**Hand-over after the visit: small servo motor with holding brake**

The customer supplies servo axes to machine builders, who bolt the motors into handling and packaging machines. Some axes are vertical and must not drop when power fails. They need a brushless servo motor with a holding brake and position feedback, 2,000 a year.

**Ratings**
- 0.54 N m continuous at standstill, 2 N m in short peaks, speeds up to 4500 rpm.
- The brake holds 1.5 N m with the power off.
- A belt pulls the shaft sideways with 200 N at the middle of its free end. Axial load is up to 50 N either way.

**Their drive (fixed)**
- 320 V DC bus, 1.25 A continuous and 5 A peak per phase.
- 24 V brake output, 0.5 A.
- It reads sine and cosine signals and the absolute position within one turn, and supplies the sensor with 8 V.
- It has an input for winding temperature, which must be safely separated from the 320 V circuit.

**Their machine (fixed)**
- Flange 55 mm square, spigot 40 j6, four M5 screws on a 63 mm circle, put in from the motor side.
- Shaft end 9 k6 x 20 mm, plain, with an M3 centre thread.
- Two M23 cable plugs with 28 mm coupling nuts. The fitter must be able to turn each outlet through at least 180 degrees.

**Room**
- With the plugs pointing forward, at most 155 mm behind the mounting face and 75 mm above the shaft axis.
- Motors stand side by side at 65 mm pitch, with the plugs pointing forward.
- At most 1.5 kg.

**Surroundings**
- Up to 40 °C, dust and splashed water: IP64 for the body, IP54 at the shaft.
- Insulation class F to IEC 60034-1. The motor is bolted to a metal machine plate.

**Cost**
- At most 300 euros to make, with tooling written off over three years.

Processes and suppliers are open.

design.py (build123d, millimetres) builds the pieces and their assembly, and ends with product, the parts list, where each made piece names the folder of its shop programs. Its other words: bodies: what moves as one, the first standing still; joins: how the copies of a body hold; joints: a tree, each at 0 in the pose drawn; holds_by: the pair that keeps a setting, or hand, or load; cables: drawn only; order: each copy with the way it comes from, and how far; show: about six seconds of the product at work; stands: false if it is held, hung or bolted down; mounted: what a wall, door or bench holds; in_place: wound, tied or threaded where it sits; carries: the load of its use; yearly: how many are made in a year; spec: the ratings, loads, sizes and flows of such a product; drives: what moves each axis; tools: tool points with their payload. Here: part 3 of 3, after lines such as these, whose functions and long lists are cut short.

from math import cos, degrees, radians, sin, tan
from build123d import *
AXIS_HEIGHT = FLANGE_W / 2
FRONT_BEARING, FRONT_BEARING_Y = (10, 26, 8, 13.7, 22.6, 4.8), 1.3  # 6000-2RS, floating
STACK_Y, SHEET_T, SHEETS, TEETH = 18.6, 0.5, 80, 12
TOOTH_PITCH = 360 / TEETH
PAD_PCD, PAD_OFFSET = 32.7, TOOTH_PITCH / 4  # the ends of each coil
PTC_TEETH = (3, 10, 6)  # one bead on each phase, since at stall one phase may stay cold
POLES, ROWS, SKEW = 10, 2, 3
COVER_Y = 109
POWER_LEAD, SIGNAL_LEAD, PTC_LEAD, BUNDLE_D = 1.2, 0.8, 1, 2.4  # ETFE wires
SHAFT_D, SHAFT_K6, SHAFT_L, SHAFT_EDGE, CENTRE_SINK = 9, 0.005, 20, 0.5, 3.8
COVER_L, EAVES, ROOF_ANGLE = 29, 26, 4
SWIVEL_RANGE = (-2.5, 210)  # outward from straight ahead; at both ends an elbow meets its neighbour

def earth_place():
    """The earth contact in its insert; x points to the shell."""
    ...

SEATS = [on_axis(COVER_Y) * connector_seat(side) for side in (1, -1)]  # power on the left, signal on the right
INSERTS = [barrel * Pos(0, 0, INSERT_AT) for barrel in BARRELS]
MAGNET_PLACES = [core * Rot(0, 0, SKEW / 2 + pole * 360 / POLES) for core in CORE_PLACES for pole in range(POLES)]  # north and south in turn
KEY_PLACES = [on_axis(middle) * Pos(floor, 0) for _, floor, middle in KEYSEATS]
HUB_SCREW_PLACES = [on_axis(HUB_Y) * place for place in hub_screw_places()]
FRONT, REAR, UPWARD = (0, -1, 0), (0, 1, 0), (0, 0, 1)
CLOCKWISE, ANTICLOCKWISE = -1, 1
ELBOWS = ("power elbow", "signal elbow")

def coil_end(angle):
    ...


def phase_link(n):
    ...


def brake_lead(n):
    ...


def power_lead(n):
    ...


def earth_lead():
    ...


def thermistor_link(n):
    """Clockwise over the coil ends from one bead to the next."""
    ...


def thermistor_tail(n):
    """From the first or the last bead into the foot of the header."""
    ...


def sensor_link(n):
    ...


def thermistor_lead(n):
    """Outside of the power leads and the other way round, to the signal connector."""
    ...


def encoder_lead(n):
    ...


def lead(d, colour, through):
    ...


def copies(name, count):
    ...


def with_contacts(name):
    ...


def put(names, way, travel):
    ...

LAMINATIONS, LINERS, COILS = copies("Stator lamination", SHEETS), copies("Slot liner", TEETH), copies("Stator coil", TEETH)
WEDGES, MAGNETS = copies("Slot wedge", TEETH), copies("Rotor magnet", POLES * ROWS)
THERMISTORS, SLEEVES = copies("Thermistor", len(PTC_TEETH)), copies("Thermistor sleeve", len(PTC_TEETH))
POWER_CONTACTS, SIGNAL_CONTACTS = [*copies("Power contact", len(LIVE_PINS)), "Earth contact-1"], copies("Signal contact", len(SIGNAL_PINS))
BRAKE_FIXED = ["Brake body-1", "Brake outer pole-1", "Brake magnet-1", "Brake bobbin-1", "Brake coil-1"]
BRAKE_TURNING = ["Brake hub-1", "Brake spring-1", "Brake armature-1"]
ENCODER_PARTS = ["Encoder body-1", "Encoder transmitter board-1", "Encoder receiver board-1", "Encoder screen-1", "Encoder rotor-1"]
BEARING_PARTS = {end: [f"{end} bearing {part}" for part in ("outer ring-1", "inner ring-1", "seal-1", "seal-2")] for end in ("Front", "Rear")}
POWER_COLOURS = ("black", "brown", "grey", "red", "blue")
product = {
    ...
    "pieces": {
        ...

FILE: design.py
        "Rear dowel": {"bought": "ISO2338 2x14"},
        "Flange screw": {"bought": "ISO4762 M3x14", "finish": "blackened steel"},
        "Shield screw": {"bought": "ISO4762 M2.5x8", "finish": "blackened steel"},
        "Cover screw": {"bought": "ISO4762 M2.5x10", "finish": "blackened steel"},
        "Hub screw": {"bought": "ISO4026 M4x4", "finish": "blackened steel"},
        "Brake screw": {"bought": "ISO4762 M3x14", "finish": "blackened steel"},
        "Encoder screw": {"bought": "ISO7045 M3x8"},
        "Earth screw": {"bought": "ISO7045 M3x6"},
        "Connector screw": {"bought": "ISO4762 M2.5x8", "finish": "blackened steel"},
    },
    "bodies": {
        "frame": ["Housing-1"],
        "rotor": ["Shaft-1", "Rotor key-1", *copies("Rotor core", ROWS), *MAGNETS, "Rotor bandage-1", "Front bearing inner ring-1",
                  "Brake key-1", *BRAKE_TURNING, *copies("Hub screw", 2), "Rear bearing inner ring-1", "Bearing shim-1", "Shaft circlip-1",
                  "Encoder rotor-1"],
        "power elbow": ["Connector elbow-1", "Swivel O-ring-1", "Swivel spring-1", "Power insert-1", *POWER_CONTACTS, "Earth spring-1", "Dust cap-1"],
        "signal elbow": ["Connector elbow-2", "Swivel O-ring-2", "Swivel spring-2", "Signal insert-1", *SIGNAL_CONTACTS, "Dust cap-2"],
    },
    # The bearing cap and all screws but the earth screw are set with medium-strength threadlocker
    "joins": [
        # The stack is baked with bonding varnish. Its epoxy in the housing cures at 130 C, so the aluminium squeezes it ever after
        *[[a, b, "glue"] for a, b in zip(LAMINATIONS[1:], LAMINATIONS)],
        *[[sheet, "Housing-1", "glue"] for sheet in LAMINATIONS],
        # Impregnating resin bonds these to all that they touch, and the coil ends are soldered into the board
        *[[name, LAMINATIONS[SHEETS // 2], "glue"] for name in LINERS],
        ["End insulator-1", LAMINATIONS[0], "glue"], ["End insulator-2", LAMINATIONS[-1], "glue"],
        *[[name, "End insulator-2", "glue"] for name in COILS],
        *[[wedge, liner, "glue"] for wedge, liner in zip(WEDGES, LINERS)],
        ["Star board-1", "End insulator-2", "glue"], ["Thermistor header-1", "Star board-1", "glue"],
        *[[name, COILS[tooth], "glue"] for name, tooth in zip(SLEEVES, PTC_TEETH)],
        *[[name, "Star board-1", "solder"] for name in with_contacts("Phase header")[1:]],
        # Retaining compound for 175 C; the keys carry the torque
        *[[name, "Shaft-1", "glue"] for name in ("Rotor key-1", *copies("Rotor core", ROWS), "Brake key-1")],
        *[[name, f"Rotor core-{n // POLES + 1}", "glue"] for n, name in enumerate(MAGNETS)],
        *[["Rotor bandage-1", name, "glue"] for name in MAGNETS],
        ["Front bearing inner ring-1", "Shaft-1", "press"], ["Rear bearing inner ring-1", "Shaft-1", "press"],
        # The squeezed O-ring keeps the outer ring from turning, but lets it follow the wave washer
        ["Bearing O-ring-1", "Front flange-1", "press"], ["Front bearing outer ring-1", "Bearing O-ring-1", "press"],
        # m6 in H7 is a transition fit; the dowels are captive between blind holes
        ["Front dowel-1", "Housing-1", "press"], ["Rear dowel-1", "Rear shield-1", "press"], ["Stator dowel-1", "Housing-1", "press"],
        ["Bore circlip-1", "Front flange-1", "snap"], ["Shaft circlip-1", "Shaft-1", "snap"],
        *[[f"Swivel snap ring-{n}", f"Connector foot-{n}", "snap"] for n in (1, 2)],
        # In the shut motor these lie captive between shield, housing and headers
        ["Lead guard-1", "Brake outer pole-1", "glue"], ["Phase plug-1", "Lead guard-1", "glue"], ["Thermistor plug-1", "Lead guard-1", "glue"],
        # The bushes wedge in the tapered ports, and the connector feet keep them in
        *[[name, "Rear cover-1", "press"] for name in copies("Port bush", 2)],
        # Sockets, plugs, cap, inserts and contacts latch with barbs of their own, and come out with a release tool
        *[[f"{kind} socket-1", "Rear shield-1", "press"] for kind in ("Power", "Sensor")],
        *[[f"{kind} plug-1", f"{kind} socket-1", "press"] for kind in ("Power", "Sensor")],
        ["Encoder plug-1", "Encoder receiver board-1", "press"], ["Hub cap-1", "Encoder screen-1", "press"],
        ["Power insert-1", "Connector elbow-1", "press"], ["Signal insert-1", "Connector elbow-2", "press"],
        *[[name, "Power insert-1", "press"] for name in POWER_CONTACTS],
        *[[name, "Signal insert-1", "press"] for name in SIGNAL_CONTACTS],
        ["Rating label-1", "Housing-1", "glue"],
    ],
    "joints": [
        {"name": "shaft", "type": "hinge", "on": "frame", "moves": "rotor", "at": [0, FRONT_BEARING_Y + FRONT_BEARING[2] / 2, AXIS_HEIGHT], "axis": FRONT},
        *[{"name": name, "type": "hinge", "on": "frame", "moves": ELBOWS[n], "at": SEATS[n].position, "axis": SEATS[n].z_axis.direction * sense,
           "range": SWIVEL_RANGE, "holds_by": [f"Swivel spring-{n + 1}", f"Connector foot-{n + 1}"]}
          for n, (name, sense) in enumerate((("power swivel", CLOCKWISE), ("signal swivel", ANTICLOCKWISE)))],
    ],
    "drives": [{"joint": "shaft", "by": [COILS[0], MAGNETS[0]], "rated": 0.54, "peak": 2.0, "speed": 4500 * 6, "brake": True}],
    # A motor has no payload: this is the estimated weight of a pulley or coupling
    "tools": [{"on": "Shaft-1", "at": [0, -SHAFT_L, AXIS_HEIGHT], "payload_kg": 0.5}],
    # Rails, all from the external drive, which also holds the fuses, the current limit, the brake's varistor and the stop circuit:
    #   320 V bus, three phases, 1.12 A and 4.5 A peak: three power contacts, 0.34 mm2 leads, power plug, phase plug, star board, coils
    #   24 V 0.42 A brake output: two power contacts, 0.34 mm2 leads, power plug, brake coil; without it the brake holds
    #   protective earth: the leading contact, lug and screw on the bare shield, bare joint faces to housing, flange, cover and feet;
    #     the earth spring joins that contact to the power shell, and the spring bands join each shell to its foot
    #   7 to 12 V 50 mA, ground, sine, cosine, two references and RS-485: eight signal contacts, keyed plug, encoder
    #   thermistor input, 2.5 V 1 mA: two signal contacts, sensor plug, thermistor plug, three sleeved PTC beads in series;
    #     its leads are double walled, and share no plug, groove or copper with the phases
    "cables": [
        *[lead(POWER_LEAD, colour, power_lead(n)) for n, colour in enumerate(POWER_COLOURS)],
        *[lead(POWER_LEAD, colour, phase_link(n)) for n, colour in enumerate(POWER_COLOURS[:3])],
        *[lead(POWER_LEAD, colour, brake_lead(n)) for n, colour in enumerate(POWER_COLOURS[3:])],
        lead(POWER_LEAD, "green", earth_lead()),
        *[lead(PTC_LEAD, "white", way(n)) for way in (thermistor_lead, sensor_link, thermistor_tail, thermistor_link) for n in range(2)],
        *[lead(SIGNAL_LEAD, colour, encoder_lead(n))
          for n, colour in enumerate(("red", "blue", "white", "brown", "orange", "black", "grey", "yellow"))],
        *[coil_end(tooth * TOOTH_PITCH + side * PAD_OFFSET) for tooth in range(TEETH) for side in (-1, 1)],
    ],
    "order": [
        {"group": "stator", "steps": [
            {"put": LAMINATIONS[:1]},
            *[put(sheet, REAR, 5) for sheet in LAMINATIONS[1:]],
            put(LINERS, REAR, 35), put("End insulator-1", FRONT, 10), put("End insulator-2", REAR, 10),
            {"put": COILS, "in_place": "wound"}, put(WEDGES, REAR, 55),
            *[put([bead, sleeve], REAR, 10) for bead, sleeve in zip(THERMISTORS, SLEEVES)],
            # The phase header is soldered on the bench, while the board's underside is open
            {"group": "board", "steps": [{"put": ["Star board-1"]}, put(with_contacts("Phase header"), REAR, 10)]},
            put("@board", REAR, 10), put(with_contacts("Thermistor header"), REAR, 10)]},
        {"group": "rotor", "steps": [
            {"put": ["Shaft-1"]}, put("Rotor key-1", KEY_PLACES[0].x_axis.direction, 10),
            *[put(name, REAR, 100) for name in copies("Rotor core", ROWS)],
            # The magnets are bonded flush with the ends of the cores, and magnetised only after the bandage has cured
            *[put(name, place.x_axis.direction, 10) for name, place in zip(MAGNETS, MAGNET_PLACES)],
            {"put": ["Rotor bandage-1"], "in_place": "wound"},
            put("Brake key-1", KEY_PLACES[1].x_axis.direction, 10), put(BRAKE_TURNING, REAR, 50),
            put(BEARING_PARTS["Front"], FRONT, 35)]},  # after balancing in two planes with epoxy putty
        {"group": "rear end", "steps": [
            {"put": ["Rear shield-1"]},
            put("Rear dowel-1", REAR, 20), put(BEARING_PARTS["Rear"], FRONT, 15), put("Bearing cap-1", FRONT, 10),
            put(BRAKE_FIXED, FRONT, 10), put(copies("Brake screw", 3), REAR, 30),
            *[put(with_contacts(f"{kind} socket"), REAR, 15) for kind in ("Power", "Sensor")],
            put("Shield O-ring-1", FRONT, 30), put("End O-ring-2", REAR, 10),
            put("@rotor", FRONT, 50), put("Bearing shim-1", REAR, 12), put("Shaft circlip-1", REAR, 12),
            # With the shaft pushed rearward, the brake draws its armature onto three foils of the gap's thickness, and the hub is locked there
            *[put(f"Hub screw-{n}", place.z_axis.direction, 15) for n, place in enumerate(HUB_SCREW_PLACES, 1)],
            put("Lead guard-1", FRONT, 125), *[put(with_contacts(f"{kind} plug"), FRONT, 10) for kind in ("Phase", "Thermistor")]]},
        {"put": ["Housing-1"]},
        put("Front dowel-1", FRONT, 10), put("Stator dowel-1", (1, 0, 0), 10),
        put("@stator", REAR, 95), put("@rear end", REAR, 125), put(copies("Shield screw", 4), REAR, 20),
        {"group": "flange", "steps": [{"put": ["Front flange-1"]}, put("Bearing O-ring-1", REAR, 10), put("End O-ring-1", REAR, 10)]},
        put("@flange", FRONT, 35), put(copies("Flange screw", 4), FRONT, 20),
        put("Preload shim-1", FRONT, 25), put("Wave washer-1", FRONT, 25), put("Bore circlip-1", FRONT, 25),
        put(ENCODER_PARTS, REAR, 20), put(copies("Encoder screw", 2), REAR, 20), put("Hub cap-1", REAR, 10),
        # The inserts come with their leads crimped on; these are drawn through the elbows into the open cover, and get their plugs there
        {"group": "cover", "steps": [
            {"put": ["Rear cover-1"]}, put(copies("Port bush", 2), UPWARD, 15),
            *[step for n, (seat, kind, contacts) in enumerate(zip(SEATS, ("Power", "Signal"), (POWER_CONTACTS, SIGNAL_CONTACTS)), 1) for step in (
                put(f"Foot O-ring-{n}", seat.z_axis.direction, 50), put(f"Connector foot-{n}", seat.z_axis.direction, 50),
                put(copies("Connector screw", 4 * n)[-4:], seat.z_axis.direction, 50),
                {"group": f"{kind} elbow", "steps": [
                    {"put": [f"Connector elbow-{n}"]},
                    put(f"Swivel O-ring-{n}", -seat.z_axis.direction, 12), put(f"Swivel spring-{n}", -seat.z_axis.direction, 12),
                    put(f"Swivel snap ring-{n}", -seat.z_axis.direction, 12)]},
                # A ring clamp pinches the snap ring into the stem's deep groove until it has entered the foot
                put(f"@{kind} elbow", seat.z_axis.direction, 45),
                {"group": f"{kind} pins", "steps": [
                    {"put": [f"{kind} insert-1"]}, put(contacts, REAR, 25),
                    *([put("Earth spring-1", (INSERTS[0] * earth_place()).x_axis.direction, 10)] if kind == "Power" else [])]},
                put(f"@{kind} pins", FRONT, 30), put(f"Dust cap-{n}", FRONT, 15))]]},
        put("Earth lug-1", REAR, 10), put("Lock washer-1", REAR, 10), put("Earth screw-1", REAR, 15),
        *[put(with_contacts(f"{kind} plug"), REAR, 10) for kind in ("Power", "Sensor")],
        put("Encoder plug-1", REAR, 10), {"put": ["Lead tie-1"], "in_place": "tied"},
        put("@cover", REAR, 25), put(copies("Cover screw", 4), REAR, 40),
        put("Rating label-1", (1, 0, 0), 10),
    ],
    "show": [{"move": {"shaft": 90}, "seconds": 1}, {"move": {"shaft": 270}, "seconds": 1},
             {"move": {"shaft": -90}, "seconds": 1.5}, {"move": {"shaft": 1080}, "seconds": 2.5, "steady": True}],
    "carries": [{"on": ["Shaft-1"], "newtons": 200}],  # the pull of a belt, estimated
    "stands": False,  # in use it is bolted by its flange, through which most of its heat leaves
    "mounted": ["Front flange-1"],
    "spec": {
        "grams": 1300,
        "size": [None, SHAFT_L + COVER_Y + COVER_L, None],
        "mates": [["Front flange-1", "PCD 63"], ["Shaft-1", "M3"]],
        "volts": 320,  # the drive's DC bus; brake and encoder have their own low voltages
        "watts": 254,  # stall torque times rated speed, an upper bound of the shaft's power
        "ip": 54,  # at the shaft; the body is IP64 with caps or plugs on
        "loads": [{"on": "Shaft-1", "newtons": 200, "way": [0, 0, -1], "at": [0, -SHAFT_L / 2, AXIS_HEIGHT]},
                  {"joint": "shaft", "newton_metres": 2.0}],
    },
}
